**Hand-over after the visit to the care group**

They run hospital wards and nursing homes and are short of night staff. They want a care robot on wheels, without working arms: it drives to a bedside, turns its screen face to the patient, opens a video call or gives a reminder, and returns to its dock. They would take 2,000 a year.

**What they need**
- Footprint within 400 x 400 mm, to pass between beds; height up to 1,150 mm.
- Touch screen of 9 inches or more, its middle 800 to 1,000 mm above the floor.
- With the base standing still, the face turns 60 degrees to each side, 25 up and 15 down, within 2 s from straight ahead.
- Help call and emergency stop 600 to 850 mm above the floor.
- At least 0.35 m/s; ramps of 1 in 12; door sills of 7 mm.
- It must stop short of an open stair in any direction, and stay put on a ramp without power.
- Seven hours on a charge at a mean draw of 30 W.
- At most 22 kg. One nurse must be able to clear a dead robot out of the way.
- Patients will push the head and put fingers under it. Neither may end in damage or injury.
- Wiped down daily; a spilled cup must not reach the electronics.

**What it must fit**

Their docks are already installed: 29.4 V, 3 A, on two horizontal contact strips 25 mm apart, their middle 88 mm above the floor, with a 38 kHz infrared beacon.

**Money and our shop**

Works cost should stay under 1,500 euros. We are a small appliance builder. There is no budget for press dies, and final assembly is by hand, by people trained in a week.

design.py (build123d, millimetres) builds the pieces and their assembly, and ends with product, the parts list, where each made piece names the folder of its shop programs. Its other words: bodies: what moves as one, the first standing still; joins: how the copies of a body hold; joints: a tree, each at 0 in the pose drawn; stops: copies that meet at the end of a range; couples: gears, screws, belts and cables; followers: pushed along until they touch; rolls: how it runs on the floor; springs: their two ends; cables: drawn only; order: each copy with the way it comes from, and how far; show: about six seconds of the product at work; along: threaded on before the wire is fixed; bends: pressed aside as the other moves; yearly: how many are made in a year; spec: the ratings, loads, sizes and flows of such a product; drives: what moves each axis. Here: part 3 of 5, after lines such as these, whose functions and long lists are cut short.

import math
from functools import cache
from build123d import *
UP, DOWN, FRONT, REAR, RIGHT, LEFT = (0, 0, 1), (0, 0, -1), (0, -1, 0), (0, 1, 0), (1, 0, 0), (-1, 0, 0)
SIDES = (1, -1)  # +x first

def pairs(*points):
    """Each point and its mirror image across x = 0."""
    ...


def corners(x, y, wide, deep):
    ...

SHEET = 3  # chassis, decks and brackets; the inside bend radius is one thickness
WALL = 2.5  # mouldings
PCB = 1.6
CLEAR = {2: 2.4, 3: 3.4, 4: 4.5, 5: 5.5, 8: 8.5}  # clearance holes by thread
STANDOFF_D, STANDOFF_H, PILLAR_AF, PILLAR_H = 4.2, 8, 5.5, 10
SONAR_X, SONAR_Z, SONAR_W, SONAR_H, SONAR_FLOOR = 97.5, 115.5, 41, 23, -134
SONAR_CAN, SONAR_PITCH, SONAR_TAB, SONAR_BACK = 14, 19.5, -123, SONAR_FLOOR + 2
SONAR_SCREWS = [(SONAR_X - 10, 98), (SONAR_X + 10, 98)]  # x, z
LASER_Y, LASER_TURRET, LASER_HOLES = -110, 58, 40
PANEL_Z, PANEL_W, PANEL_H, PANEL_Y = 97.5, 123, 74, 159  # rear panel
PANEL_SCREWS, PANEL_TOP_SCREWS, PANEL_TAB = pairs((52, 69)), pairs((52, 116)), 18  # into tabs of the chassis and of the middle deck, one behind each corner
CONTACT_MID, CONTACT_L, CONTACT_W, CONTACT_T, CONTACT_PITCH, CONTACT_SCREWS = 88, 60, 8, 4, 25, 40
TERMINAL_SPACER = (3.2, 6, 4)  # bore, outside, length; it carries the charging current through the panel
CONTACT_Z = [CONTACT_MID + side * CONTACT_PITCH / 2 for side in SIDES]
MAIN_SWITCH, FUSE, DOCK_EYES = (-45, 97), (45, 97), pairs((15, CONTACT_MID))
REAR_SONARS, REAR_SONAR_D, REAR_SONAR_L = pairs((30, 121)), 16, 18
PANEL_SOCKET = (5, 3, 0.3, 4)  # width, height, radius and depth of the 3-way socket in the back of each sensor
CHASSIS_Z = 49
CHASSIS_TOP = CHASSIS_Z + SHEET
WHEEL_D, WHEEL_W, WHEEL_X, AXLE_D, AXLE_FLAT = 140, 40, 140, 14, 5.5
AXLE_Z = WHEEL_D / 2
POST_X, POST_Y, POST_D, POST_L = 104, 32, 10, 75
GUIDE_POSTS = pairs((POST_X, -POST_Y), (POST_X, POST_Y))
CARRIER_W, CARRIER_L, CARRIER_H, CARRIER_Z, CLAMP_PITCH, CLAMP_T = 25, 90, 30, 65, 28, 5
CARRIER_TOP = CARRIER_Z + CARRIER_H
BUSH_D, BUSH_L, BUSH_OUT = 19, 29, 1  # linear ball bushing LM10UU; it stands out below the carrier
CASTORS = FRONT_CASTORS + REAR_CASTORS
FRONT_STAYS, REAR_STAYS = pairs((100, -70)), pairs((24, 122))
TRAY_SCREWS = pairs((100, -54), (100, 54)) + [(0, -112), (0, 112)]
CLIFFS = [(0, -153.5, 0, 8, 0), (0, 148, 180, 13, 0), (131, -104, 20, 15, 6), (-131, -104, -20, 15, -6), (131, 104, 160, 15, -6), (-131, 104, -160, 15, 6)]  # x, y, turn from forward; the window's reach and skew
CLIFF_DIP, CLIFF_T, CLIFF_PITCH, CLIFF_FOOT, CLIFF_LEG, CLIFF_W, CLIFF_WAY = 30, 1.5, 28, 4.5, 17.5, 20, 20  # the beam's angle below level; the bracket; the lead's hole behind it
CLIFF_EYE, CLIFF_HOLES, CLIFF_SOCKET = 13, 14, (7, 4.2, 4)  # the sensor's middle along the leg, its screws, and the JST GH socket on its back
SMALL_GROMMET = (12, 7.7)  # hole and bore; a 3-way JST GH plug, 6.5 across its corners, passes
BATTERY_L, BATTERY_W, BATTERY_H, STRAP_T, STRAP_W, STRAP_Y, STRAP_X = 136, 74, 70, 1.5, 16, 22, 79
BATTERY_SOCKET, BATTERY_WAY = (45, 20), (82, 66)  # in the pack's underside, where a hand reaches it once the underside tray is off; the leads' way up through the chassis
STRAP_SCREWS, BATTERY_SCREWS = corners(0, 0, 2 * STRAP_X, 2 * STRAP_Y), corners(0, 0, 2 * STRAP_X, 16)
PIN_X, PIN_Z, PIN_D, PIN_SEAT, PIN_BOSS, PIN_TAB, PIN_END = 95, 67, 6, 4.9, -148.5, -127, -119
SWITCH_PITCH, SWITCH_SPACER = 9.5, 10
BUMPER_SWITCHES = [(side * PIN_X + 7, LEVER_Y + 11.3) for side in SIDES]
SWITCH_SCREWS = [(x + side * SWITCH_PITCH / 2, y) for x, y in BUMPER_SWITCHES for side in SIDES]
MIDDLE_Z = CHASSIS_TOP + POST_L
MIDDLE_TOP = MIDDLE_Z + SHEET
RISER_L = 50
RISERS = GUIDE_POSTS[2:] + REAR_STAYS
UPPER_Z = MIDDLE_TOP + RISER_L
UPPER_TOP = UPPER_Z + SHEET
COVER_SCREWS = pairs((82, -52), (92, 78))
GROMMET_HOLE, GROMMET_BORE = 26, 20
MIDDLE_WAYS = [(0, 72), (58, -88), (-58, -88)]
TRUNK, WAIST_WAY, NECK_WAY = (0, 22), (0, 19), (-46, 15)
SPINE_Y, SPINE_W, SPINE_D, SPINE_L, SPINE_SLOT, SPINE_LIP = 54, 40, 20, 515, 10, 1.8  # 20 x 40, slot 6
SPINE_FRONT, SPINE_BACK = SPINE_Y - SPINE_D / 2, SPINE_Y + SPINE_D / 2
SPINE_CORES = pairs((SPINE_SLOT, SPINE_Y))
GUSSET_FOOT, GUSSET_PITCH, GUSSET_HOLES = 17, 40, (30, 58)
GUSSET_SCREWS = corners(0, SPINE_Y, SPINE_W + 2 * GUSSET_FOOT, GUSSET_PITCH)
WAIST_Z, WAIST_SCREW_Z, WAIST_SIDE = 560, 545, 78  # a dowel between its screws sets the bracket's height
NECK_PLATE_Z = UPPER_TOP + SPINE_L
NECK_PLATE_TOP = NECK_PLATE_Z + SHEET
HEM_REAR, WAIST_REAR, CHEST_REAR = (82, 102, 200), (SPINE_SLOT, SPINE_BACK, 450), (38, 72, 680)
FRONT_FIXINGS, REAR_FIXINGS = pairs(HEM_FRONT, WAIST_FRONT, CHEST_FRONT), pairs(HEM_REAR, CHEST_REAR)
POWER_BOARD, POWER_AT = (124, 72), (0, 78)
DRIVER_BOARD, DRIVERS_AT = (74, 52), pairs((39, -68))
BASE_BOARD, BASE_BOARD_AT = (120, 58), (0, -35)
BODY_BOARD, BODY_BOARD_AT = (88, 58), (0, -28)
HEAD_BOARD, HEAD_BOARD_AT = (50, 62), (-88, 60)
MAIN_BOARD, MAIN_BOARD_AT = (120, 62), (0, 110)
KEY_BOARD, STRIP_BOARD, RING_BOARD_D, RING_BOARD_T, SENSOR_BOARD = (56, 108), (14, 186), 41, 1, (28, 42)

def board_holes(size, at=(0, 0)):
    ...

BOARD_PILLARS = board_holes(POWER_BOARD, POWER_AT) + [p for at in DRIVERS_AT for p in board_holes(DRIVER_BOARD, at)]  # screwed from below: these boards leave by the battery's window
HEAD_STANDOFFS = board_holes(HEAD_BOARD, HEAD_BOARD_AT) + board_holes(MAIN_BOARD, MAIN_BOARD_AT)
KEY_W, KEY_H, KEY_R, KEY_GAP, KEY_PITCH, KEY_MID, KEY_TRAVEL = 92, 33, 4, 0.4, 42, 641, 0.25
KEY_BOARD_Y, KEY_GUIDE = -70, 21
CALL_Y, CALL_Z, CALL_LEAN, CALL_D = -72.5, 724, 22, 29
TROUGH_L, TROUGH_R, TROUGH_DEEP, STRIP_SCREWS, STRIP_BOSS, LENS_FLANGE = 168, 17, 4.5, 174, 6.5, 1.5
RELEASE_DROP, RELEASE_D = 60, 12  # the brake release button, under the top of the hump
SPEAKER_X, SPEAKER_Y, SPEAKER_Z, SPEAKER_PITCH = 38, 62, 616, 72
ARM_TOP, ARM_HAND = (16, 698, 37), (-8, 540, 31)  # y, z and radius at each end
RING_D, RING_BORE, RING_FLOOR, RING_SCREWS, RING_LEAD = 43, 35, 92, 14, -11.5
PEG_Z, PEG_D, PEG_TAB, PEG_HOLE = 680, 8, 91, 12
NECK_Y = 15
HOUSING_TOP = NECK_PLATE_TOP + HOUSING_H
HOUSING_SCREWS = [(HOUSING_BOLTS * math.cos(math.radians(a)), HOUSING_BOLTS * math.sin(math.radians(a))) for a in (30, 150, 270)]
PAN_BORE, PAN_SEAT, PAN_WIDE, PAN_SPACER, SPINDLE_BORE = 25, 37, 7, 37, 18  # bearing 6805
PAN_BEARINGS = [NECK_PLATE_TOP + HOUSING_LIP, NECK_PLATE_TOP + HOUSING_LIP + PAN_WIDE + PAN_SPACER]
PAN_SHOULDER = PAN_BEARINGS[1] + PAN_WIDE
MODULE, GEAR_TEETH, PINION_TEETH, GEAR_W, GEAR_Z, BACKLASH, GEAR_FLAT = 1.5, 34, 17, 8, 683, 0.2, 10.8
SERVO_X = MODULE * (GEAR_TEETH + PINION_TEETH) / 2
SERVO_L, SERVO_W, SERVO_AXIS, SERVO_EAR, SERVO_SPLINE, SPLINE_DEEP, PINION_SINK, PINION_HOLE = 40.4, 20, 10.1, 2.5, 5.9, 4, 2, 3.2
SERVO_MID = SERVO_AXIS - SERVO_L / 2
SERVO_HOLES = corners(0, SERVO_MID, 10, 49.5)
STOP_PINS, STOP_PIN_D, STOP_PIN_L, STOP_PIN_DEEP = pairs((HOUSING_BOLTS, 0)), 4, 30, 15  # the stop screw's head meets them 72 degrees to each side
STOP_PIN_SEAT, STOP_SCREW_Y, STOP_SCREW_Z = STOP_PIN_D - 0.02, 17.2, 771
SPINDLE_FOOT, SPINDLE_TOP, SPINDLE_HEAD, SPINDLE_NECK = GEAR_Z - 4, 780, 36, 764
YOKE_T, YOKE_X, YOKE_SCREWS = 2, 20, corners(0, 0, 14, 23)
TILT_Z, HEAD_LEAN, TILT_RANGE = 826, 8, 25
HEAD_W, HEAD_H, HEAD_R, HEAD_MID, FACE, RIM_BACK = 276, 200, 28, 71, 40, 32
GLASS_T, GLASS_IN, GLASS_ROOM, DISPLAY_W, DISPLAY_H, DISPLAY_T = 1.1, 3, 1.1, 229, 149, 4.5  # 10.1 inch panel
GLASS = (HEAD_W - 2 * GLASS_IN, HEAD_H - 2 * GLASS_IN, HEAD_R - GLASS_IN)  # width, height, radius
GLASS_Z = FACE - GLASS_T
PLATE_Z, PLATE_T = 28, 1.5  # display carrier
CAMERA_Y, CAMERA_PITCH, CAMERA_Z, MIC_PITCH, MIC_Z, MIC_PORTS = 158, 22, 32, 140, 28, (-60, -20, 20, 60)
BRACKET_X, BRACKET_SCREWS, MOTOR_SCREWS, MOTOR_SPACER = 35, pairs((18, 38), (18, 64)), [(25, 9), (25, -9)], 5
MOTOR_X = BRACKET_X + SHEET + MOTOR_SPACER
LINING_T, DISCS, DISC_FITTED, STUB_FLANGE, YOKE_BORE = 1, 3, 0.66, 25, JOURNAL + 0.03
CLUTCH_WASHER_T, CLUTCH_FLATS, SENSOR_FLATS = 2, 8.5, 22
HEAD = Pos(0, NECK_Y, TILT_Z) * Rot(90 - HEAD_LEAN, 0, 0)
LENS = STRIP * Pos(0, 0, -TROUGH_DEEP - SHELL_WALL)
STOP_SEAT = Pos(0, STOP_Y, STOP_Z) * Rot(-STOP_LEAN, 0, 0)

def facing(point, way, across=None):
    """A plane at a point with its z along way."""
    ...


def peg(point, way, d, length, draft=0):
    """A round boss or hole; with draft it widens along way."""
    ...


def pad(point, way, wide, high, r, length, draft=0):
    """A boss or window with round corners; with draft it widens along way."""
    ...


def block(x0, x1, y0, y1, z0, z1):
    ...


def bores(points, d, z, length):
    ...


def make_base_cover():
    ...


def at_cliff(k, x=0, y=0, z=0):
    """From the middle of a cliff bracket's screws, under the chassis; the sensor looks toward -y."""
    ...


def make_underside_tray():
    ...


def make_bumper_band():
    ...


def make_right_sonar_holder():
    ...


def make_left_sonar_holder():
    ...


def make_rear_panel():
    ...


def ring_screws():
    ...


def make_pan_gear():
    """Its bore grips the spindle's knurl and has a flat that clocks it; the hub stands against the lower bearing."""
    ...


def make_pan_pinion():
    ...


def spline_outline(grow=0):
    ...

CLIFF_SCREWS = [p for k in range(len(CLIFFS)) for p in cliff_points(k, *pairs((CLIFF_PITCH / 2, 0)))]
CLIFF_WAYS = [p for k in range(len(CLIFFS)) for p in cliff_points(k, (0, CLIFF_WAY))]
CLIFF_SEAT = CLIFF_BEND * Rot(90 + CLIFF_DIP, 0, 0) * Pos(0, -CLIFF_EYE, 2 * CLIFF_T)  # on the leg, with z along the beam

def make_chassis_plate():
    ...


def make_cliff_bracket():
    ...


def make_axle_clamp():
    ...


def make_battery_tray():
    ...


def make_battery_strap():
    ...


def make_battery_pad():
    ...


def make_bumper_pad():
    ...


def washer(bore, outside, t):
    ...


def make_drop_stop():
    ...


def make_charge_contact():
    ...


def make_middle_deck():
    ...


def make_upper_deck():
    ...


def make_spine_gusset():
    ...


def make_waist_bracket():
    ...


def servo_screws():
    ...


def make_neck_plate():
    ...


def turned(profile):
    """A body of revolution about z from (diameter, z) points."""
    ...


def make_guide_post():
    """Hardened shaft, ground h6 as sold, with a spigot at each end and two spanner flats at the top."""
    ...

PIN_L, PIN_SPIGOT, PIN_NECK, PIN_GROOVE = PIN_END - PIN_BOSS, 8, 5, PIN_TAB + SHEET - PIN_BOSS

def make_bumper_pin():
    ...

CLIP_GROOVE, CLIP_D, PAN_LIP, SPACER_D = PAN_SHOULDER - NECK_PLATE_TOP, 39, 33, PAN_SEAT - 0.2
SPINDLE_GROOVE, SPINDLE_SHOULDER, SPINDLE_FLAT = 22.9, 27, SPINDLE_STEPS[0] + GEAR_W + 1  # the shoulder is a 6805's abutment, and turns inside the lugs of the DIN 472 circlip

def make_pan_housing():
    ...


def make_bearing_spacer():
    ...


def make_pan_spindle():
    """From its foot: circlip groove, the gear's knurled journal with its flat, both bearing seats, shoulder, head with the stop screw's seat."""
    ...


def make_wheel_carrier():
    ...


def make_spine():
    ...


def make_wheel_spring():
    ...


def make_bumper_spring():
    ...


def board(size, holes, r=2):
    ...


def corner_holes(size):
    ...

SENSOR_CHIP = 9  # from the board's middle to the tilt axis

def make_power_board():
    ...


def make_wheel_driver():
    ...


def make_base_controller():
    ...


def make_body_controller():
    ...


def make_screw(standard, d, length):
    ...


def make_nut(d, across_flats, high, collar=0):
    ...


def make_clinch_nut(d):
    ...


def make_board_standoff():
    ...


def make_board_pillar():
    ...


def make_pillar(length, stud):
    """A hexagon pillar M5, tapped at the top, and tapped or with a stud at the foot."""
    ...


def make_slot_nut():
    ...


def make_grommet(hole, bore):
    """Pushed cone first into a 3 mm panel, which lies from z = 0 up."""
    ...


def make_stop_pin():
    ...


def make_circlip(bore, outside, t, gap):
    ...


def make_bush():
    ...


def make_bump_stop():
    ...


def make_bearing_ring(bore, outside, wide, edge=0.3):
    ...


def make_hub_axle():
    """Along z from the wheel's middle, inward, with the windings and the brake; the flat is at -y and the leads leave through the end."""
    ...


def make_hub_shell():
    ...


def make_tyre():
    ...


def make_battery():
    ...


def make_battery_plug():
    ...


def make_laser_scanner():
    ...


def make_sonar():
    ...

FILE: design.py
def make_cliff_sensor():
    wide, high, deep = CLIFF_SOCKET
    with BuildPart() as sensor:
        add([pad((0, 0, 0), UP, CLIFF_W, 9, 1.5, PCB), pad((0, 0, PCB), UP, 8, 5, 1, 3), pad((0, 0, 0), DOWN, wide, high, 0.3, deep)])
        add(pad((0, 0, -deep), UP, wide - 2, high - 1.2, 0.2, deep - 1), mode=Mode.SUBTRACT)
        add(bores(pairs((CLIFF_HOLES / 2, 0)), CLEAR[2], 0, PCB) + bores(pairs((1.8, 0)), 2.6, PCB + 2.5, 1), mode=Mode.SUBTRACT)
    return sensor.part


def make_call_body():
    return turned([(0, -25), (15, -25), (15, -15), (22, -15), (22, 0), (CALL_D, 0), (CALL_D, 1), (CALL_D - 3, 2.2), (24.2, 2.2), (24.2, 0.4), (18.2, 0.4), (18.2, -6), (0, -6)])


def make_call_cap():
    return turned([(0, -4.5), (18, -4.5), (18, 1.9), (24, 1.9), (24, 2.8), (21, 3.8), (14, 4.2), (13, 3.6), (0, 3.6)])


def make_release_body():
    d = RELEASE_D
    return turned([(0, -20), (d - 2, -20), (d - 2, -12), (d, -12), (d, 0), (d + 2, 0), (d + 2, 1), (d + 1, 1.5), (9.2, 1.5), (9.2, -4), (0, -4)])


def make_release_cap():
    return turned([(0, -2.5), (9, -2.5), (9, 1.2), (8.4, 1.5), (0, 1.5)])


def make_fuse_holder():
    return turned([(0, -32), (5, -32), (5, -26), (11, -26), (11, -12), (12, -12), (12, 0), (15.5, 0), (15.5, 2), (12, 2), (12, 5), (0, 5)])


def make_ring_terminal():
    with BuildPart() as lug:
        add([peg((0, 0, 0), UP, 6, 0.8), block(-9, 0, -1.8, 1.8, 0, 0.8), peg((-7, 0, 2.1), LEFT, 4, 8)])
        add(peg((0, 0, 0), UP, 3.2, 0.8), mode=Mode.SUBTRACT)
    return lug.part


def make_dock_eye():
    with BuildPart() as eye:
        add(turned([(0, -12), (8, -12), (8, 0), (10, 0), (9, 1), (5, 1), (4, 2.5), (0, 3)]))
        add(pad((0, 0, -12), UP, *PANEL_SOCKET), mode=Mode.SUBTRACT)
    return eye.part


def make_rear_sonar():
    d = REAR_SONAR_D
    with BuildPart() as sonar:
        add(turned([(0, -REAR_SONAR_L), (d, -REAR_SONAR_L), (d, 0), (d + 3, 0), (d + 3, 1), (d + 1, 2), (d - 3, 2), (d - 3, 1.6), (0, 1.6)]))
        add(pad((0, 0, -REAR_SONAR_L), UP, *PANEL_SOCKET), mode=Mode.SUBTRACT)
    return sonar.part


def make_speaker():
    with BuildPart() as box:
        add([pad((0, 0, 0), DOWN, 10, SPEAKER_PITCH + 9, 4, 2.5), pad((0, 0, 0), DOWN, 28, 60, 4, 20)])
        add(pad((0, 0, 0), DOWN, 22, 44, 22, 2, -40), mode=Mode.SUBTRACT)  # cone
        add(bores([(0, side * SPEAKER_PITCH / 2) for side in SIDES], 3.2, -3, 3), mode=Mode.SUBTRACT)
    return box.part


def make_servo_case():
    """Its ears lie on z = 0 and its output points down."""
    with BuildPart() as case:
        add([pad((0, SERVO_MID, -7.5), UP, SERVO_W, SERVO_L, 1, 36.7), pad((0, SERVO_MID, 0), UP, SERVO_W, 54.5, 1.6, SERVO_EAR), peg((0, 0, -7.5), DOWN, 13, 1.6)])
        add(bores(SERVO_HOLES, CLEAR[3], 0, SERVO_EAR) + [peg((0, 0, -9.1), UP, 6.1, 4)], mode=Mode.SUBTRACT)
    return case.part


def make_servo_output():
    tip = GEAR_Z + GEAR_W - SPLINE_DEEP - NECK_PLATE_TOP
    with BuildPart() as output:
        extrude(Pos(0, 0, tip) * spline_outline(), -5.2 - tip, UP)
        add(peg((0, 0, tip), UP, 3, 7.5), mode=Mode.SUBTRACT)
    return output.part


def make_face_glass():
    with BuildPart() as glass:
        add(pad((0, HEAD_MID, GLASS_Z), UP, *GLASS, GLASS_T))
        add(bores([(x, CAMERA_Y) for x in MIC_PORTS], 1.2, GLASS_Z, GLASS_T), mode=Mode.SUBTRACT)  # sound ports
    return glass.part


def make_display():
    with BuildPart() as panel:
        add(pad((0, HEAD_MID, GLASS_Z), DOWN, DISPLAY_W, DISPLAY_H, 1, DISPLAY_T))
    return panel.part


def make_main_board():
    with BuildPart() as computer:
        add(board(MAIN_BOARD, corner_holes(MAIN_BOARD)))
        add(block(-16, 16, -20, 12, PCB, PCB + 2))  # heat sink
        add([block(x - 0.6, x + 0.6, -20, 12, PCB + 2, PCB + 8) for x in range(-15, 16, 5)])
        add([block(x0, x1, y0, y1, PCB, PCB + h) for x0, x1, y0, y1, h in ((-48, -34, -30, -24, 6), (-30, -20, -30, -24, 6), (54, 59, -16, 10, 2.5), (26, 44, -8, 12, 2), (-8, 8, 24, 29, 3))])  # sockets, radio
    return computer.part


def make_camera():
    with BuildPart() as camera:
        add([pad((0, 0, 0), DOWN, CAMERA_PITCH + 7, 9, 1, 1), block(-4, 4, -4, 4, 0, 3.5), peg((0, 0, 3.5), UP, 7, 3)])
        add(bores(pairs((CAMERA_PITCH / 2, 0)), 2.4, -1, 1), mode=Mode.SUBTRACT)
    return camera.part

def make_microphones():
    with BuildPart() as array:
        add([pad((0, 0, 0), DOWN, MIC_PITCH + 8, 10, 1, 1)] + [block(x - 1.9, x + 1.9, -1.5, 1.5, -2.1, -1) for x in MIC_PORTS])  # they listen through the board
        add(bores(pairs((MIC_PITCH / 2, 0)), 2.4, -1, 1) + bores([(x, 0) for x in MIC_PORTS], 1, -1, 1), mode=Mode.SUBTRACT)
    return array.part


def make_antenna():
    with BuildPart() as film:
        add(pad((0, 0, 0), DOWN, 12, 46, 1, 0.4))
    return film.part


# ---------------------------------------------------------------- Catalogue units: castor, microswitch, key switch, main switch, stop button, tilt motor, disc spring
CASTOR_D = 40  # wheel diameter
CASTOR_W = 40  # width over both wheels
CASTOR_WW = 13  # width of one wheel
CASTOR_H = 49  # height from the floor to the face that seats on the product
CASTOR_OFF = 16  # axle's distance from the swivel axis
CASTOR_SEAT = 3  # thickness of the plate or collar
CASTOR_RACE = 0  # height of the ball race under the plate, 0 for a stem
CASTOR_STEM = 8  # stem diameter, 0 for a plate
CASTOR_STEML = 15  # stem length above the collar, 0 for a plate
CASTOR_PITCH = 1.25  # thread pitch, 0 for a plain stem or a plate
CASTOR_PLATE = 0  # side of the square plate, 0 for a stem
CASTOR_HX = 0  # spacing of the plate's holes, both ways
CASTOR_HOLE = 0  # screw holes in the plate
CASTOR_PIN = 7  # diameter of the swivel pin
CASTOR_BRAKE = 0  # 1 with a lever that locks the wheels, 0 without


def make_castor_mount():
    down = (Align.CENTER, Align.CENTER, Align.MAX)
    with BuildPart() as mount:
        if CASTOR_PLATE:
            Box(CASTOR_PLATE, CASTOR_PLATE, CASTOR_SEAT, align=down)
            fillet(mount.edges().filter_by(Axis.Z), 4)
            with GridLocations(CASTOR_HX, CASTOR_HX, 2, 2):
                Cylinder(CASTOR_HOLE / 2, 3 * CASTOR_SEAT, mode=Mode.SUBTRACT)
            Cylinder(CASTOR_PLATE * 0.36, CASTOR_SEAT + CASTOR_RACE, align=down)  # ball race
        else:
            Cylinder(CASTOR_STEM / 2, CASTOR_STEML, align=(Align.CENTER, Align.CENTER, Align.MIN))
            chamfer(mount.edges().sort_by(Axis.Z)[-1], 1)
            if CASTOR_PITCH:  # hexagon for the spanner
                with BuildSketch():
                    RegularPolygon(CASTOR_STEM * 0.8, 6, major_radius=False)
                extrude(amount=-CASTOR_SEAT)
            else:
                Cylinder(CASTOR_STEM * 0.75, CASTOR_SEAT, align=down)
                with Locations((0, 0, CASTOR_STEML * 0.7)):  # groove of the spring ring
                    Torus(CASTOR_STEM / 2 + 0.4, 1, mode=Mode.SUBTRACT)
        Cylinder(CASTOR_PIN / 2, CASTOR_SEAT + CASTOR_RACE + CASTOR_D * 0.45, align=down)
    return mount.part


def make_castor_hood():
    axle = CASTOR_D / 2 - CASTOR_H
    gap = CASTOR_W - 2 * CASTOR_WW
    with BuildPart() as hood:
        with BuildSketch(Plane.XZ):
            with Locations((CASTOR_OFF, axle)):
                Circle(CASTOR_D / 2 + 3)
                Rectangle(3 * CASTOR_D, 3 * CASTOR_D, rotation=35, align=(Align.CENTER, Align.MAX), mode=Mode.SUBTRACT)
        extrude(amount=CASTOR_W / 2 - 0.5, both=True)
        fillet(hood.edges().filter_by(GeomType.CIRCLE), 1.5)
        with Locations((0, 0, -CASTOR_SEAT - CASTOR_RACE - 0.2)):  # the boss that turns on the pin
            Cylinder(gap / 2 + 1.5, CASTOR_D * 0.5, align=(Align.CENTER, Align.CENTER, Align.MAX))
        if CASTOR_BRAKE:
            with Locations((CASTOR_OFF + CASTOR_D * 0.39, 0, axle + CASTOR_D * 0.42)):
                Box(CASTOR_D * 0.26, CASTOR_W * 0.5, 3.5)
        with Locations(Location((CASTOR_OFF, 0, axle), (90, 0, 0))):
            Cylinder(CASTOR_D * 0.3, gap)
        for s in (-1, 1):  # room for the wheels
            with Locations(Location((CASTOR_OFF, s * (CASTOR_W + gap) / 4, axle), (90, 0, 0))):
                Cylinder(CASTOR_D / 2 + 1, CASTOR_WW, mode=Mode.SUBTRACT)
        with Locations(Location((CASTOR_OFF, 0, axle), (90, 0, 0))):
            Cylinder(3, CASTOR_W - 8)  # steel axle
        Cylinder(CASTOR_PIN / 2 + 0.1, 2 * (CASTOR_SEAT + CASTOR_RACE + CASTOR_D * 0.45 + 0.2), mode=Mode.SUBTRACT)
    return hood.part


def castor_helper(side):
    with BuildPart() as wheel:
        with Locations(Location((CASTOR_OFF, side * (CASTOR_W - CASTOR_WW + 0.3) / 2, CASTOR_D / 2 - CASTOR_H), (90, 0, 0))):
            Cylinder(CASTOR_D / 2, CASTOR_WW - 0.3)
            fillet(wheel.edges().filter_by(GeomType.CIRCLE), 2.5)
        with Locations(Location((CASTOR_OFF, side * CASTOR_W / 2, CASTOR_D / 2 - CASTOR_H), (90, 0, 0))):
            Cylinder(CASTOR_D * 0.36, 3, mode=Mode.SUBTRACT)  # the disc lies in from the tread
        with Locations(Location((CASTOR_OFF, side * (CASTOR_W / 2 - 1.5), CASTOR_D / 2 - CASTOR_H), (90, 0, 0))):
            Cylinder(CASTOR_D * 0.12, 3)  # hub, level with the tread
        with Locations(Location((CASTOR_OFF, 0, CASTOR_D / 2 - CASTOR_H), (90, 0, 0))):
            Cylinder(3.1, CASTOR_W - 7.8, mode=Mode.SUBTRACT)
    return wheel.part


def make_castor_left_wheel():
    return castor_helper(1)


def make_castor_right_wheel():
    return castor_helper(-1)


MICRO_HX = -8.6  # lever's hinge along x
MICRO_HY = 7.6  # lever's hinge above the mounting holes
MICRO_REACH = 16  # lever's length from its hinge
MICRO_LIFT = 12.5  # lever's slope at rest
MICRO_WIDE = 3.6  # lever width
MICRO_ROLLER = 0  # roller diameter, 0 for a plain lever
MICRO_RISE = 0  # roller's axis above the lever
MICRO_L = 19.8  # case length
MICRO_H = 10.2  # case height
MICRO_T = 6.4  # case thickness
MICRO_BELOW = 2.9  # mounting holes above the case's foot
MICRO_PITCH = 9.5  # between the mounting holes
MICRO_HOLE = 2.35  # mounting hole
MICRO_PX = -2.5  # plunger from the middle, along x
MICRO_PD = 2  # plunger diameter
MICRO_TX = [-8, 0.8, 8]  # terminals along x
MICRO_TERM_W = 3.2  # terminal width
MICRO_TERM_L = 6.4  # terminal length
MICRO_TERM_T = 0.5  # terminal thickness
MICRO_EYE = 1.6  # hole in the terminal, 0 for none


def make_micro_case():
    top = MICRO_H - MICRO_BELOW
    with BuildPart() as case:
        with Locations((0, top - MICRO_H / 2, MICRO_T / 2)):
            Box(MICRO_L, MICRO_H, MICRO_T)
        chamfer(case.edges().filter_by(Axis.Z), 0.4)
        with Locations((-MICRO_PITCH / 2, 0, MICRO_T / 2), (MICRO_PITCH / 2, 0, MICRO_T / 2)):
            Cylinder(MICRO_HOLE / 2, MICRO_T, mode=Mode.SUBTRACT)
        with Locations((MICRO_PX, top - 1.4, MICRO_T / 2)):
            Box(MICRO_PD + 0.9, 2.8, MICRO_PD + 0.1, mode=Mode.SUBTRACT)  # the plunger's guide
        with Locations((MICRO_HX, MICRO_HY, MICRO_T / 2)):
            Cylinder(0.65, MICRO_WIDE + 0.2, mode=Mode.SUBTRACT)  # groove for the lever's hinge
        with BuildSketch(Plane.XY.offset(MICRO_T - 1.2)):
            with Locations((0, top - MICRO_H / 2)):
                Rectangle(MICRO_L, MICRO_H)
                Rectangle(MICRO_L - 0.4, MICRO_H - 0.4, mode=Mode.SUBTRACT)
        extrude(amount=0.15, mode=Mode.SUBTRACT)  # joint of case and cover
    return case.part


def make_micro_lever():
    under = (MICRO_PX - MICRO_HX) * math.tan(math.radians(MICRO_LIFT)) + MICRO_HY  # the lever's height over the plunger
    foot = MICRO_H - MICRO_BELOW - 1
    with BuildPart() as lever:
        with Locations(Location((MICRO_HX, MICRO_HY, MICRO_T / 2), (0, 0, MICRO_LIFT))):
            Cylinder(0.6, MICRO_WIDE)  # rolled end, the hinge
            with Locations((MICRO_REACH / 2, 0, 0)):
                Box(MICRO_REACH, 0.3, MICRO_WIDE)
            if MICRO_ROLLER:
                with Locations((MICRO_REACH, MICRO_RISE / 2 + 0.3, MICRO_WIDE / 2 - 0.15), (MICRO_REACH, MICRO_RISE / 2 + 0.3, 0.15 - MICRO_WIDE / 2)):
                    Box(2, MICRO_RISE + 0.9, 0.3)  # ears
                with Locations((MICRO_REACH, MICRO_RISE, 0)):
                    Cylinder(MICRO_ROLLER / 2, MICRO_WIDE - 0.6)
                    Cylinder(0.6, MICRO_WIDE + 0.4)
        with Locations(Location((MICRO_PX, (under - 0.1 + foot) / 2, MICRO_T / 2), (90, 0, 0))):
            Cylinder(MICRO_PD / 2, under - 0.1 - foot)  # the plunger, which follows the lever
    return lever.part


def make_micro_terminals():
    with BuildPart() as tabs:
        with Locations(*[(x, -MICRO_BELOW - MICRO_TERM_L / 2, MICRO_T / 2) for x in MICRO_TX]):
            Box(MICRO_TERM_T, MICRO_TERM_L, MICRO_TERM_W)
        if MICRO_EYE:
            with Locations(*[Location((x, -MICRO_BELOW - MICRO_TERM_L + 2.2, MICRO_T / 2), (0, 90, 0)) for x in MICRO_TX]):
                Cylinder(MICRO_EYE / 2, 2, mode=Mode.SUBTRACT)
    return tabs.part


TACT_W = 6  # body, both ways
TACT_H = 5  # height of the button's top over the board
TACT_HB = 3.5  # height of the body over the board
TACT_BUTTON = 3.5  # button diameter
TACT_RIM = 5  # height of the button's round part; below H if a square head for a cap stands on it
TACT_SQ = 0.0  # side of the square head, 0 if none
TACT_PX = 6.5  # terminals apart along x, middle of hole or pad
TACT_PY = 4.5  # terminals apart along y
TACT_LEG = 0.7  # terminal width
TACT_PIN = 3.5  # terminal length below the board's top, 0 for surface mount
TACT_SPAN = 7  # width over the terminals


def make_tact_body():
    side, pin = TACT_W / 2, TACT_PX / 2
    leg = [(side - 0.3, 1), (side - 0.3, 1.3), (side + 0.7, 1.3), (side + 0.7, 0.3), (TACT_SPAN / 2, 0.3), (TACT_SPAN / 2, 0), (side + 0.4, 0), (side + 0.4, 1)]
    if TACT_PIN:  # kinked, so that it holds in the board until it is soldered
        leg = [(side - 0.3, 1), (side - 0.3, 1.3), (pin + 0.15, 1.3), (pin + 0.15, 0), (TACT_SPAN / 2, -1), (pin + 0.15, -2), (pin + 0.1, -TACT_PIN),
               (pin - 0.1, -TACT_PIN), (pin - 0.15, -2), (TACT_SPAN / 2 - 0.3, -1), (pin - 0.15, 0), (pin - 0.15, 1)]
    with BuildPart() as body:
        with Locations((0, 0, (TACT_HB - 0.4) / 2)):
            Box(TACT_W, TACT_W, TACT_HB - 0.4)
        with Locations((0, 0, TACT_HB - 0.2)):
            Box(TACT_W - 0.3, TACT_W - 0.3, 0.4)  # the steel cover
        with Locations(*[(s * 0.38 * TACT_W, t * 0.38 * TACT_W, TACT_HB + 0.1) for s in (-1, 1) for t in (-1, 1)]):
            Cylinder(0.07 * TACT_W, 0.2)  # the pegs that rivet it on
        with Locations((0, 0, TACT_HB)):
            Cylinder(TACT_BUTTON / 2 + 0.1, 2.6, mode=Mode.SUBTRACT)
        for y in (-TACT_PY / 2, TACT_PY / 2):
            with BuildSketch(Plane.XZ.offset(y)):
                with BuildLine():
                    Polyline(*leg, close=True)
                make_face()
                mirror(about=Plane.YZ)
            extrude(amount=TACT_LEG / 2, both=True)
    return body.part


def make_tact_button():
    with BuildPart() as button:
        with Locations((0, 0, TACT_HB - 0.8)):
            Cylinder(TACT_BUTTON / 2, TACT_RIM - TACT_HB + 0.8, align=(Align.CENTER, Align.CENTER, Align.MIN))
        chamfer(button.faces().sort_by(Axis.Z)[-1].edges(), 0.15)
        if TACT_SQ:
            with Locations((0, 0, (TACT_RIM + TACT_H) / 2)):
                Box(TACT_SQ, TACT_SQ, TACT_H - TACT_RIM)  # a cap presses onto it
    return button.part


ROCKER_HOLE = 20  # hole in the panel
ROCKER_BEZEL = 23  # bezel's diameter
ROCKER_LIP = 2  # bezel's height above the panel
ROCKER_PANEL_MIN = 0.8  # thinnest panel
ROCKER_PANEL_MAX = 2.5  # thickest panel
ROCKER_DEPTH = 14  # body behind the panel's front, without terminals
ROCKER_BALL = 16.6  # rocker's diameter
ROCKER_TIP = 10  # rocker's tilt to either side
ROCKER_TABS = [(0, -3.5), (0, 3.5)]  # terminals' places
ROCKER_TAB = 4.8  # terminals' width
ROCKER_TAB_T = 0.8  # terminals' thickness
ROCKER_TAB_L = 8  # terminals' length


def make_rocker_body():
    r, down = ROCKER_HOLE / 2 - 0.15, (Align.CENTER, Align.CENTER, Align.MAX)
    with BuildPart() as body:
        Cylinder(ROCKER_BEZEL / 2, ROCKER_LIP, align=(Align.CENTER, Align.CENTER, Align.MIN))
        fillet(body.edges().group_by(Axis.Z)[-1], ROCKER_LIP / 2)
        Cylinder(r, ROCKER_DEPTH, align=down)
        with BuildSketch(Plane.XZ):
            for s in (-1, 1):
                with BuildLine():
                    Polyline((s * (r - 1), -ROCKER_PANEL_MIN), (s * (r + 0.15), -ROCKER_PANEL_MIN), (s * (r + 0.9), -ROCKER_PANEL_MAX - 0.4), (s * (r - 0.2), -ROCKER_DEPTH + 1), (s * (r - 1), -ROCKER_DEPTH + 1), close=True)
                make_face()
        extrude(amount=2.5, both=True)  # sprung wings: their slope grips the hole's back edge at any panel thickness
        Sphere(ROCKER_BALL / 2 + 0.2, mode=Mode.SUBTRACT)  # the seat that the rocker tips in
        with Locations(*[(x, y, 0.5 - ROCKER_DEPTH) for x, y in ROCKER_TABS]):
            Box(ROCKER_TAB, ROCKER_TAB_T, ROCKER_TAB_L + 0.5, align=down)
        with Locations(*[Location((x, y, 3 - ROCKER_DEPTH - ROCKER_TAB_L), (90, 0, 0)) for x, y in ROCKER_TABS]):
            Cylinder(ROCKER_TAB / 6, 2, mode=Mode.SUBTRACT)
    return body.part


def make_rocker_rocker():
    r, up = ROCKER_BALL / 2, ROCKER_LIP - 0.2
    with BuildPart() as rocker:
        with Locations(Location((0, 0, 0), (ROCKER_TIP, 0, 0))):
            Sphere(r)  # a ball cut to a rocker, so that it tips in its seat without a gap
            with Locations((0, 0, -r / 2)):
                Box(2 * r, 2 * r, r, align=(Align.CENTER, Align.CENTER, Align.MAX), mode=Mode.SUBTRACT)
            for side, align in ((1, Align.MIN), (-1, Align.MAX)):
                with Locations(Location((0, 0, up), (side * ROCKER_TIP, 0, 0))):
                    Box(3 * r, 3 * r, 2 * r, align=(Align.CENTER, align, Align.MIN), mode=Mode.SUBTRACT)
            with Locations(Location((0, 0, up), (ROCKER_TIP, 0, 0))):
                with Locations((0, r / 2, 0)):
                    Box(r / 12, r / 3, 0.4, mode=Mode.SUBTRACT)  # I
            with Locations(Location((0, 0, up), (-ROCKER_TIP, 0, 0))):
                with Locations((0, -r / 2, 0)):
                    Torus(r / 6, r / 24, mode=Mode.SUBTRACT)  # O
    return rocker.part


ESTOP_D = 22  # threaded body in the hole
ESTOP_COLLAR = 29.5  # collar diameter
ESTOP_COLLAR_H = 11  # collar height
ESTOP_HEAD = 30  # mushroom head diameter
ESTOP_HEAD_H = 19  # head height
ESTOP_RISE = 39  # head's top above the panel, without a key
ESTOP_TRAVEL = 5  # travel to the latch
ESTOP_KEY_D = 0  # lock barrel in the head, 0 for twist release
ESTOP_PANEL = 2  # panel thickness that it is drawn for
ESTOP_MAX_PANEL = 5  # thickest panel
ESTOP_NUT = 29  # fixing ring diameter
ESTOP_NUT_H = 6  # fixing ring height
ESTOP_DEEP = 47  # depth behind the panel's front, without solder tabs
ESTOP_BLOCK_W = 10  # width of one contact block
ESTOP_BLOCK_L = 38  # length of the contact blocks
ESTOP_BLOCKS = 2  # contact blocks side by side
ESTOP_SCREW = 5.5  # head of a terminal screw, turned from behind (0: solder tabs)
ESTOP_TERM_W = 0  # solder tab's width (0: screw terminals)
ESTOP_TERM_T = 0  # solder tab's thickness
ESTOP_TERM_L = 0  # solder tab's length


def make_estop_body():
    with BuildPart() as body:
        Cylinder(ESTOP_COLLAR / 2, ESTOP_COLLAR_H, align=(Align.CENTER, Align.CENTER, Align.MIN))
        fillet(body.edges().group_by(Axis.Z)[-1], 1.2)
        Cylinder(ESTOP_D / 2, ESTOP_MAX_PANEL + ESTOP_NUT_H + 2, rotation=(180, 0, 0), align=(Align.CENTER, Align.CENTER, Align.MIN))
        with Locations((0, 0, ESTOP_COLLAR_H)):
            Cylinder(0.41 * ESTOP_D + 0.15, 2 * ESTOP_TRAVEL + 2, mode=Mode.SUBTRACT)  # the head's stem slides here
    return body.part


def make_estop_head():
    with BuildPart() as head:
        with Locations((0, 0, ESTOP_RISE - ESTOP_HEAD_H / 2)):
            Cylinder(ESTOP_HEAD / 2, ESTOP_HEAD_H)
        fillet(head.edges().group_by(Axis.Z)[-1], 0.5 * ESTOP_HEAD_H)
        fillet(head.edges().group_by(Axis.Z)[0], 1.5)
        with Locations((0, 0, ESTOP_COLLAR_H - 0.8)):
            Cylinder(0.41 * ESTOP_D, ESTOP_RISE - ESTOP_COLLAR_H - 2, align=(Align.CENTER, Align.CENTER, Align.MIN))
        if ESTOP_KEY_D:
            with Locations((0, 0, ESTOP_RISE - 1)):
                Cylinder(ESTOP_KEY_D / 2, 5, align=(Align.CENTER, Align.CENTER, Align.MIN))
            with Locations((0, 0, ESTOP_RISE + 4)):
                Box(2, 0.55 * ESTOP_KEY_D, 6, mode=Mode.SUBTRACT)  # keyway
        else:
            with BuildSketch(Plane.XY.offset(ESTOP_RISE)):  # arrows that show the way to turn
                for a in (0, 120, 240):
                    SlotArc(CenterArc((0, 0), 0.19 * ESTOP_HEAD, a, 60), 0.035 * ESTOP_HEAD)
                    with Locations(Location((0.19 * ESTOP_HEAD * math.cos(math.radians(a)), 0.19 * ESTOP_HEAD * math.sin(math.radians(a)), 0), (0, 0, a + 30))):
                        RegularPolygon(0.07 * ESTOP_HEAD, 3)
            extrude(amount=-0.7, mode=Mode.SUBTRACT)
    return head.part


def make_estop_nut():
    with BuildPart() as nut:
        with Locations((0, 0, -ESTOP_PANEL - ESTOP_NUT_H / 2)):
            Cylinder(ESTOP_NUT / 2, ESTOP_NUT_H)
            with PolarLocations(ESTOP_NUT / 2, 12):
                Cylinder(0.05 * ESTOP_NUT, ESTOP_NUT_H, mode=Mode.SUBTRACT)
            Cylinder(ESTOP_D / 2, ESTOP_NUT_H, mode=Mode.SUBTRACT)
    return nut.part


def make_estop_contacts():
    top = -ESTOP_MAX_PANEL - ESTOP_NUT_H - 2
    with BuildPart() as contacts:
        with Locations((0, 0, top - 3)):
            Box(ESTOP_COLLAR, ESTOP_COLLAR, 6)  # coupling on the body's end
        fillet(contacts.edges().filter_by(Axis.Z), 2)
        with Locations((0, 0, (top - 6 - ESTOP_DEEP) / 2)):
            with GridLocations(ESTOP_BLOCK_W, 0, ESTOP_BLOCKS, 1):
                Box(ESTOP_BLOCK_W - 0.3, ESTOP_BLOCK_L, ESTOP_DEEP + top - 6)
        if ESTOP_SCREW:
            with GridLocations(ESTOP_BLOCK_W, ESTOP_BLOCK_L, ESTOP_BLOCKS, 2):
                with Locations((0, 0, 8 - ESTOP_DEEP)):
                    Box(4.5, 12, 4.5, mode=Mode.SUBTRACT)  # the wire goes in at the block's end
            with GridLocations(ESTOP_BLOCK_W, ESTOP_BLOCK_L - 10, ESTOP_BLOCKS, 2):
                with Locations((0, 0, -ESTOP_DEEP)):
                    Cylinder(ESTOP_SCREW / 2 + 0.5, 6, mode=Mode.SUBTRACT)
                with Locations((0, 0, 2.2 - ESTOP_DEEP)):
                    Cylinder(ESTOP_SCREW / 2, 2.4)  # terminal screw, sunk
                with Locations((0, 0, 1 - ESTOP_DEEP)):
                    Box(ESTOP_SCREW, 1, 1.6, mode=Mode.SUBTRACT)
        else:
            with Locations((0, 0, -ESTOP_DEEP - ESTOP_TERM_L / 2)):
                with GridLocations(ESTOP_BLOCK_W, ESTOP_BLOCK_L - 1.6 * ESTOP_TERM_W, ESTOP_BLOCKS, 2):
                    Box(ESTOP_TERM_W, ESTOP_TERM_T, ESTOP_TERM_L)
    return contacts.part


WORM_BOX_L = 46  # gearbox length
WORM_BOX_W = 32  # gearbox width
WORM_BOX_H = 25  # gearbox height
WORM_END = 14.5  # from the shaft to the gearbox's far end
WORM_MOTOR = 24.4  # motor diameter
WORM_MOTOR_L = 31  # motor length
WORM_SHAFT = 6  # output shaft's diameter
WORM_OUT = 14  # shaft beyond the mounting face
WORM_FLAT = 5.5  # shaft across its flat
WORM_FLAT_L = 11  # length of the flat
WORM_BACK = 0  # shaft beyond the other side (0 = one shaft end)
WORM_BOSS = 10  # diameter of the bush round the shaft
WORM_BOSS_H = 0.8  # height of that bush
WORM_HX = 33  # fixing holes, along the gearbox
WORM_HY = 18  # fixing holes, across
WORM_SCREW = 3  # fixing thread, metric coarse
WORM_DEEP = 5  # depth of the thread


def make_worm_gearbox():
    mid = WORM_END - WORM_BOX_L / 2
    with BuildPart() as gearbox:
        with Locations((mid, 0, -WORM_BOX_H / 2)):
            Box(WORM_BOX_L, WORM_BOX_W, WORM_BOX_H)
        fillet(gearbox.edges().filter_by(Axis.Z), 3)
        with BuildSketch(Plane.XY.offset(-2)):
            with Locations((mid, 0)):
                RectangleRounded(WORM_BOX_L, WORM_BOX_W, 3)
                RectangleRounded(WORM_BOX_L - 0.8, WORM_BOX_W - 0.8, 2.6, mode=Mode.SUBTRACT)
        extrude(amount=-0.4, mode=Mode.SUBTRACT)  # the joint under the cover plate
        with Locations((0, 0, WORM_BOSS_H / 2)):
            Cylinder(WORM_BOSS / 2, WORM_BOSS_H)
        with Locations((0, 0, -WORM_BOX_H / 2)):
            Cylinder(WORM_SHAFT / 2 + 0.05, 2 * WORM_BOX_H, mode=Mode.SUBTRACT)
        with Locations(*[(mid + x * WORM_HX / 2, y * WORM_HY / 2, -WORM_DEEP / 2) for x in (-1, 1) for y in (-1, 1)]):
            Cylinder(WORM_SCREW / 2, WORM_DEEP, mode=Mode.SUBTRACT)
    return gearbox.part


def make_worm_motor():
    back = WORM_END - WORM_BOX_L - WORM_MOTOR_L
    with BuildPart() as motor:
        with Locations(Location((back + WORM_MOTOR_L / 2, 0, -WORM_BOX_H / 2), (0, 90, 0))):
            Cylinder(WORM_MOTOR / 2, WORM_MOTOR_L)
        fillet(motor.faces().sort_by(Axis.X)[0].edges(), 1.5)
        with Locations(Location((back - 1.2, 0, -WORM_BOX_H / 2), (0, 90, 0))):
            Cylinder(WORM_MOTOR * 0.2, 2.4)  # the rear bearing
    return motor.part


def make_worm_tags():
    back = WORM_END - WORM_BOX_L - WORM_MOTOR_L
    with BuildPart() as tags:
        with Locations((back - 4, WORM_MOTOR * 0.33, -WORM_BOX_H / 2), (back - 4, -WORM_MOTOR * 0.33, -WORM_BOX_H / 2)):
            Box(8, 0.5, 2.8)
            Cylinder(0.6, 3, rotation=(90, 0, 0), mode=Mode.SUBTRACT)
    return tags.part


def make_worm_shaft():
    with BuildPart() as shaft:
        with Locations((0, 0, (WORM_OUT - WORM_BOX_H - WORM_BACK) / 2)):
            Cylinder(WORM_SHAFT / 2, WORM_OUT + WORM_BOX_H + WORM_BACK)
        chamfer(shaft.edges().filter_by(GeomType.CIRCLE), 0.4)
        with Locations((WORM_FLAT, 0, WORM_OUT - WORM_FLAT_L / 2)):
            Box(WORM_SHAFT, WORM_SHAFT, WORM_FLAT_L, mode=Mode.SUBTRACT)
        if WORM_BACK:
            with Locations((WORM_FLAT, 0, WORM_FLAT_L / 2 - WORM_BOX_H - WORM_BACK)):
                Box(WORM_SHAFT, WORM_SHAFT, WORM_FLAT_L, mode=Mode.SUBTRACT)
    return shaft.part


DISC_OD = 20  # outside
DISC_ID = 10.2  # inside
DISC_T = 0.5  # thickness
DISC_L = DISC_FITTED + 0.1  # height, a tenth into what it presses on; 1.15 unloaded


def make_disc_disc():
    with BuildPart() as disc:
        with BuildSketch(Plane.XZ):  # the cone's section; T is measured upright
            Polygon((DISC_OD / 2, 0), (DISC_OD / 2, DISC_T), (DISC_ID / 2, DISC_L), (DISC_ID / 2, DISC_L - DISC_T), align=None)
            fillet(vertices(), 0.12 * DISC_T)
        revolve(axis=Axis.Z)
    return disc.part


# ---------------------------------------------------------------- Places
def spot(point, way=UP, across=None):
    return facing(point, way, across).location


def level(points, z, way=UP):
    """Places at one height."""
    return [spot((p[0], p[1], z), way) for p in points]


def upright(points, y, way):
    """Places in an upright plane, from x and z."""
    return [spot((x, y, z), way) for x, z in points]


def on_head(places):
    return [HEAD * place for place in places]


def on_tilt_axis(x, outward=True):
    return spot((x, NECK_Y, TILT_Z), RIGHT if (x > 0) == outward else LEFT)


def copies(places, piece):
    return [place * piece for place in places]


HERE = Location()
WHEELS = [spot((s * WHEEL_X, 0, AXLE_Z), (-s, 0, 0), (0, -s, 0)) for s in SIDES]
CARRIERS = pairs((POST_X, 0))
CLAMP_Z = AXLE_Z - AXLE_FLAT - CLAMP_T
CLAMP_SCREWS = [(x, side * CLAMP_PITCH / 2) for side in SIDES for x, _ in CARRIERS]
CASTOR_PLACES = [Pos(x, y, CHASSIS_Z) * Rot(0, 0, -90) for x, y in CASTORS]
SWITCH_PLACES = [Pos(x, y, CHASSIS_TOP + SWITCH_SPACER) * Rot(0, 0, 180) for x, y in BUMPER_SWITCHES]
PINS = pairs((PIN_X, PIN_Z))
CONTACT_HOLES = [(x, z) for x, in pairs((CONTACT_SCREWS / 2,)) for z in CONTACT_Z]
PANEL_FACE = PANEL_Y + WALL
TERMINALS, TERMINAL_Y = [(0, z) for z in CONTACT_Z], PANEL_FACE - TERMINAL_SPACER[2]
CHASSIS_BOARD_Z, MIDDLE_BOARD_Z, WAIST_BOARD_Z, HEAD_BOARD_Z = CHASSIS_TOP + PILLAR_H, MIDDLE_Z + STANDOFF_H, WAIST_Z + STANDOFF_H, PLATE_Z - STANDOFF_H
BOARDS = dict(power=Pos(*POWER_AT, CHASSIS_BOARD_Z), right=Pos(*DRIVERS_AT[0], CHASSIS_BOARD_Z), left=Pos(*DRIVERS_AT[1], CHASSIS_BOARD_Z), base=Pos(*BASE_BOARD_AT, MIDDLE_BOARD_Z),
              body=Pos(*BODY_BOARD_AT, WAIST_BOARD_Z), head=HEAD * Pos(*HEAD_BOARD_AT, HEAD_BOARD_Z) * Rot(0, 180, 0), keys=spot((0, KEY_BOARD_Y + PCB, KEY_MID), FRONT),
              strip=LENS * Pos(0, 0, -STRIP_BOSS - PCB), sensor=HEAD * spot((-MOTOR_X - PCB, SENSOR_CHIP, 0), RIGHT, DOWN))
SPINE_SIDES = [((s * SPINE_W / 2, SPINE_Y, UPPER_TOP + z), (s, 0, 0)) for z in GUSSET_HOLES for s in SIDES]
SPINE_SLOTS = SPINE_SIDES + [((x, SPINE_FRONT, WAIST_SCREW_Z), FRONT) for x, in pairs((SPINE_SLOT,))] + [(p, REAR) for p in pairs(WAIST_REAR)]
HANDS = [spot((s * (RING_FLOOR + RING_BOARD_T), *ARM_HAND[:2]), (s, 0, 0), (0, s, 0)) for s in SIDES]
PAN = Pos(0, NECK_Y, 0)
PINION_TURN = Rot(0, 0, 180 + 180 / PINION_TEETH)
STOP = STOP_SEAT * Rot(0, 0, 90)
TILT_MOTOR = HEAD * spot((MOTOR_X, 0, 0), LEFT, FRONT)
CLUTCH = [YOKE_X - YOKE_T - sum((LINING_T, CLUTCH_WASHER_T, DISCS * DISC_FITTED)[:k]) for k in range(4)]  # faces of the cheek, lining, washer and disc springs
CLIFF_PLACES = [at_cliff(k) for k in range(len(CLIFFS))]
BATTERY_PLUG = spot((*BATTERY_SOCKET, CHASSIS_Z), DOWN)

if __name__ == "__main__":
    assembly = Compound(children=[
        HERE * make_chassis_plate(),  # Chassis plate-1
        *copies(CASTOR_PLACES, make_castor_mount()),  # Castor stem
        *copies(CASTOR_PLACES, make_castor_hood()),  # Castor hood
        *copies(CASTOR_PLACES, make_castor_left_wheel()),  # Castor left wheel
        *copies(CASTOR_PLACES, make_castor_right_wheel()),  # Castor right wheel
        *copies(level(CASTORS, CHASSIS_TOP), make_nut(8, 13, 6.8, 2.4)),  # Castor nut
        *copies(level(GUIDE_POSTS, CHASSIS_TOP), make_guide_post()),  # Guide post
        *copies(level(FRONT_STAYS + REAR_STAYS, CHASSIS_TOP), make_pillar(POST_L, 0)),  # Deck stay
        *copies(level(GUIDE_POSTS + FRONT_STAYS + REAR_STAYS, CHASSIS_Z, DOWN) + level(GUIDE_POSTS[:2] + FRONT_STAYS, MIDDLE_TOP) + level(RISERS, UPPER_TOP), make_screw("ISO7380", 5, 12)),  # Post screw
        *copies(level(GUIDE_POSTS, CHASSIS_TOP), make_drop_stop()),  # Drop stop
        *copies(level(CARRIERS, CARRIER_Z), make_wheel_carrier()),  # Wheel carrier
        *copies(level(GUIDE_POSTS, CARRIER_Z - BUSH_OUT), make_bush()),  # Guide bush
        *copies(level(CARRIERS, CARRIER_TOP), make_bump_stop()),  # Bump stop
        *copies(level(GUIDE_POSTS, CARRIER_TOP), make_wheel_spring()),  # Wheel spring
        *copies(WHEELS, make_hub_axle()),  # Hub motor stator
        *copies(WHEELS, make_hub_shell()),  # Hub motor rotor
        *copies(WHEELS, make_tyre()),  # Tyre
        *copies(level(CARRIERS, CLAMP_Z), make_axle_clamp()),  # Axle clamp
        *copies(level(CLAMP_SCREWS, CLAMP_Z, DOWN), make_screw("ISO4762", 5, 16)),  # Clamp screw
        Pos(0, 0, CHASSIS_Z - STRAP_T) * make_battery_tray(),  # Battery tray-1
        Pos(0, 0, CHASSIS_Z) * make_battery(),  # Battery-1
        BATTERY_PLUG * make_battery_plug(),  # Battery plug-1
        Pos(0, 0, CHASSIS_Z + BATTERY_H) * make_battery_pad(),  # Battery pad-1
        *copies(level(BATTERY_SCREWS, CHASSIS_Z - STRAP_T, DOWN), make_screw("ISO7380", 3, 5)),  # Battery screw
        *copies(level([(0, -STRAP_Y), (0, STRAP_Y)], CHASSIS_TOP), make_battery_strap()),  # Battery strap
        *copies(level(STRAP_SCREWS, CHASSIS_TOP + STRAP_T), make_screw("ISO7380", 3, 5)),  # Strap screw
        *copies(level(BOARD_PILLARS, CHASSIS_TOP), make_board_pillar()),  # Board pillar
        *copies(level(BOARD_PILLARS, CHASSIS_Z, DOWN), make_screw("ISO7380", 3, 6)),  # Pillar screw
        *copies(level(board_holes(BASE_BOARD, BASE_BOARD_AT), MIDDLE_Z) + level(board_holes(BODY_BOARD, BODY_BOARD_AT), WAIST_Z)
                + on_head(level(HEAD_STANDOFFS, PLATE_Z, DOWN)), make_board_standoff()),  # Board standoff
        *copies(level(BOARD_PILLARS, CHASSIS_BOARD_Z + PCB) + level(board_holes(BASE_BOARD, BASE_BOARD_AT), MIDDLE_BOARD_Z + PCB)
                + level(board_holes(BODY_BOARD, BODY_BOARD_AT), WAIST_BOARD_Z + PCB) + on_head(level(HEAD_STANDOFFS, HEAD_BOARD_Z - PCB, DOWN)), make_screw("ISO7045", 3, 6)),  # Board screw
        BOARDS["power"] * make_power_board(),  # Power board-1
        *copies([BOARDS["right"], BOARDS["left"]], make_wheel_driver()),  # Wheel driver
        *copies(level(CLIFF_WAYS, CHASSIS_Z), make_grommet(*SMALL_GROMMET)),  # Cliff grommet
        *copies(CLIFF_PLACES, make_cliff_bracket()),  # Cliff bracket
        *copies([place * CLIFF_SEAT for place in CLIFF_PLACES], make_cliff_sensor()),  # Cliff sensor
        *copies([place * CLIFF_SEAT * Pos(x, 0, PCB) for place in CLIFF_PLACES for x, in pairs((CLIFF_HOLES / 2,))], make_screw("ISO7045", 2, 4)),  # Cliff sensor screw
        *copies(level(CLIFF_SCREWS, CHASSIS_Z - CLIFF_T, DOWN), make_screw("ISO7380", 3, 5)),  # Cliff screw
        *copies(level(SWITCH_SCREWS, CHASSIS_TOP), washer(2.2, 4, SWITCH_SPACER)),  # Switch spacer
        *copies(SWITCH_PLACES, make_micro_case()),  # Bumper switch
        *copies(SWITCH_PLACES, make_micro_terminals()),  # Bumper switch terminals
        *copies(SWITCH_PLACES, make_micro_lever()),  # Bumper switch lever
        *copies(level(SWITCH_SCREWS, CHASSIS_TOP + SWITCH_SPACER + MICRO_T), make_screw("ISO7045", 2, 20)),  # Switch screw
        HERE * make_middle_deck(),  # Middle deck-1
        *copies(level(COVER_SCREWS, MIDDLE_Z, DOWN) + [spot((x, y - SHEET, z), FRONT) for x, y, z in REAR_FIXINGS] + on_head(level(BRACKET_SCREWS, PLATE_Z)), make_clinch_nut(4)),  # Clinch nut M4
        *copies(level(MIDDLE_WAYS, MIDDLE_Z) + level([TRUNK], UPPER_Z) + level([WAIST_WAY], WAIST_Z) + level([NECK_WAY], NECK_PLATE_Z) + level([BATTERY_WAY], CHASSIS_Z),
                make_grommet(GROMMET_HOLE, GROMMET_BORE)),  # Cable grommet
        BOARDS["base"] * make_base_controller(),  # Base controller-1
        Pos(0, LASER_Y, MIDDLE_TOP) * make_laser_scanner(),  # Laser scanner-1
        *copies(level(corners(0, LASER_Y, LASER_HOLES, LASER_HOLES), MIDDLE_Z, DOWN), make_screw("ISO7380", 3, 8)),  # Laser screw
        *copies(upright(pairs((SONAR_X, SONAR_Z)), SONAR_TAB, FRONT), make_sonar()),  # Sonar

        HERE * make_right_sonar_holder(),  # Right sonar holder-1
        HERE * make_left_sonar_holder(),  # Left sonar holder-1
        *copies(upright(pairs(*SONAR_SCREWS), SONAR_TAB + SHEET, REAR), make_screw("TAPPING", 2.9, 9.5)),  # Sonar screw
        *copies(level(RISERS, MIDDLE_TOP), make_pillar(RISER_L, 12)),  # Deck riser
        HERE * make_base_cover(),  # Base cover-1
        *copies(level(COVER_SCREWS, MIDDLE_TOP + WALL), make_screw("ISO7380", 4, 8)),  # Cover screw
        HERE * make_bumper_band(),  # Bumper band-1
        *copies(upright(PINS, PIN_BOSS, REAR), make_bumper_pin()),  # Bumper pin
        *copies(upright(PINS, PIN_END, REAR), make_bumper_pad()),  # Bumper pad
        *copies(upright(PINS, PIN_BOSS, REAR), make_bumper_spring()),  # Bumper spring
        *copies([spot((x, PIN_TAB + SHEET, z), REAR, LEFT) for x, z in PINS], make_circlip(PIN_NECK, 11, 0.7, 4.2)),  # Bumper clip
        HERE * make_rear_panel(),  # Rear panel-1
        *copies(upright(PANEL_SCREWS + PANEL_TOP_SCREWS, PANEL_FACE, REAR), make_screw("ISO7380", 3, 6)),  # Panel screw
        *copies(upright(TERMINALS, PANEL_FACE, REAR), make_charge_contact()),  # Charge contact
        *copies(upright(CONTACT_HOLES, PANEL_Y, FRONT), make_screw("ISO7045", 3, 6)),  # Contact screw
        *copies(upright(TERMINALS, PANEL_FACE, FRONT), washer(*TERMINAL_SPACER)),  # Terminal spacer
        *copies([spot((x, TERMINAL_Y, z), FRONT, LEFT) for x, z in TERMINALS], make_ring_terminal()),  # Ring terminal
        *copies(upright(TERMINALS, TERMINAL_Y - 0.8, FRONT), make_screw("ISO7045", 3, 8)),  # Terminal screw
        *copies(upright([MAIN_SWITCH], PANEL_FACE, REAR), make_rocker_body()),  # Main switch
        *copies(upright([MAIN_SWITCH], PANEL_FACE, REAR), make_rocker_rocker()),  # Main switch rocker
        *copies(upright(REAR_SONARS, PANEL_FACE, REAR), make_rear_sonar()),  # Rear sonar
        *copies(upright(REAR_SONARS, PANEL_Y, FRONT), make_nut(REAR_SONAR_D, 19, 3)),  # Rear sonar nut
        *copies(upright([FUSE], PANEL_FACE, REAR), make_fuse_holder()),  # Fuse holder
        *copies(upright([FUSE], PANEL_Y, FRONT), make_nut(12, 15, 3)),  # Fuse holder nut
        *copies(upright(DOCK_EYES, PANEL_FACE, REAR), make_dock_eye()),  # Dock receiver
        *copies(upright(DOCK_EYES, PANEL_Y, FRONT), make_nut(8, 10, 2)),  # Dock receiver nut
        HERE * make_underside_tray(),  # Underside tray-1
        *copies(level(TRAY_SCREWS, CHASSIS_Z - WALL, DOWN), make_screw("ISO7380", 3, 6)),  # Tray screw
        HERE * make_upper_deck(),  # Upper deck-1
        Pos(0, SPINE_Y, UPPER_TOP) * make_spine(),  # Spine-1
        *copies(level(SPINE_CORES, UPPER_Z, DOWN) + level(SPINE_CORES, NECK_PLATE_TOP), make_screw("ISO7380", 5, 16)),  # Spine screw
        *copies([spot((s * SPINE_W / 2, SPINE_Y, UPPER_TOP), UP, (s, 0, 0)) for s in SIDES], make_spine_gusset()),  # Spine gusset
        *copies(level(GUSSET_SCREWS, UPPER_Z, DOWN), make_clinch_nut(5)),  # Clinch nut M5
        *copies(level(GUSSET_SCREWS, UPPER_TOP + SHEET), make_screw("ISO7380", 5, 8)),  # Gusset screw
        *copies([spot(Vector(p) - Vector(way) * SPINE_LIP, way, UP) for p, way in SPINE_SLOTS], make_slot_nut()),  # Slot nut
        *copies([spot(Vector(p) + Vector(way) * SHEET, way) for p, way in SPINE_SLOTS], make_screw("ISO7380", 5, 8)),  # Slot screw
        spot((0, SPINE_BACK, WAIST_SCREW_Z), FRONT) * make_stop_pin(),  # Waist pin-1
        HERE * make_waist_bracket(),  # Waist bracket-1
        *copies([spot((s * (WAIST_SIDE - SHEET), *p), (-s, 0, 0)) for p in ring_screws() for s in SIDES], make_clinch_nut(3)),  # Clinch nut M3
        BOARDS["body"] * make_body_controller(),  # Body controller-1
        HERE * make_neck_plate(),  # Neck plate-1
        *copies([spot((s * (PEG_TAB - SHEET), 0, PEG_Z), (s, 0, 0)) for s in SIDES], make_grommet(PEG_HOLE, PEG_D - 0.3)),  # Peg grommet
        PAN * Pos(0, 0, NECK_PLATE_TOP) * make_pan_housing(),  # Pan housing-1
        *copies([PAN * p for p in level(HOUSING_SCREWS, NECK_PLATE_Z, DOWN) + level(HOUSING_SCREWS, HOUSING_TOP + WALL)], make_screw("ISO7380", 3, 8)),  # Housing screw
        *copies([PAN * Pos(0, 0, z) for z in PAN_BEARINGS], make_bearing_ring(29.3, PAN_SEAT, PAN_WIDE)),  # Pan bearing outer
        *copies([PAN * Pos(0, 0, z) for z in PAN_BEARINGS], make_bearing_ring(PAN_BORE, 28.8, PAN_WIDE)),  # Pan bearing inner
        PAN * Pos(0, 0, PAN_BEARINGS[0] + PAN_WIDE) * make_bearing_spacer(),  # Bearing spacer-1
        PAN * Pos(0, 0, PAN_SHOULDER) * make_circlip(32, CLIP_D, 1.5, 10),  # Housing circlip-1
        PAN * Pos(0, 0, SPINDLE_FOOT) * make_pan_spindle(),  # Pan spindle-1
        PAN * spot((0, STOP_SCREW_Y, STOP_SCREW_Z), REAR) * make_screw("ISO4762", 6, 8),  # Pan stop screw-1
        *copies([PAN * p for p in level(STOP_PINS, HOUSING_TOP - STOP_PIN_DEEP)], make_stop_pin()),  # Pan stop pin
        PAN * Pos(0, 0, GEAR_Z) * make_pan_gear(),  # Pan gear-1
        PAN * Pos(0, 0, GEAR_Z - 1.2) * make_circlip(SPINDLE_GROOVE, 29, 1.2, 4.2),  # Spindle circlip-1
        PAN * Pos(SERVO_X, 0, NECK_PLATE_TOP) * make_servo_case(),  # Pan servo-1
        PAN * Pos(SERVO_X, 0, NECK_PLATE_TOP) * PINION_TURN * make_servo_output(),  # Pan servo output-1
        *copies(level(servo_screws(), NECK_PLATE_TOP + SERVO_EAR), make_screw("ISO7380", 3, 6)),  # Servo screw
        PAN * Pos(SERVO_X, 0, GEAR_Z) * PINION_TURN * make_pan_pinion(),  # Pan pinion-1
        PAN * spot((SERVO_X, 0, GEAR_Z + PINION_SINK), DOWN) * make_screw("ISO7380", 3, 8),  # Pinion screw-1
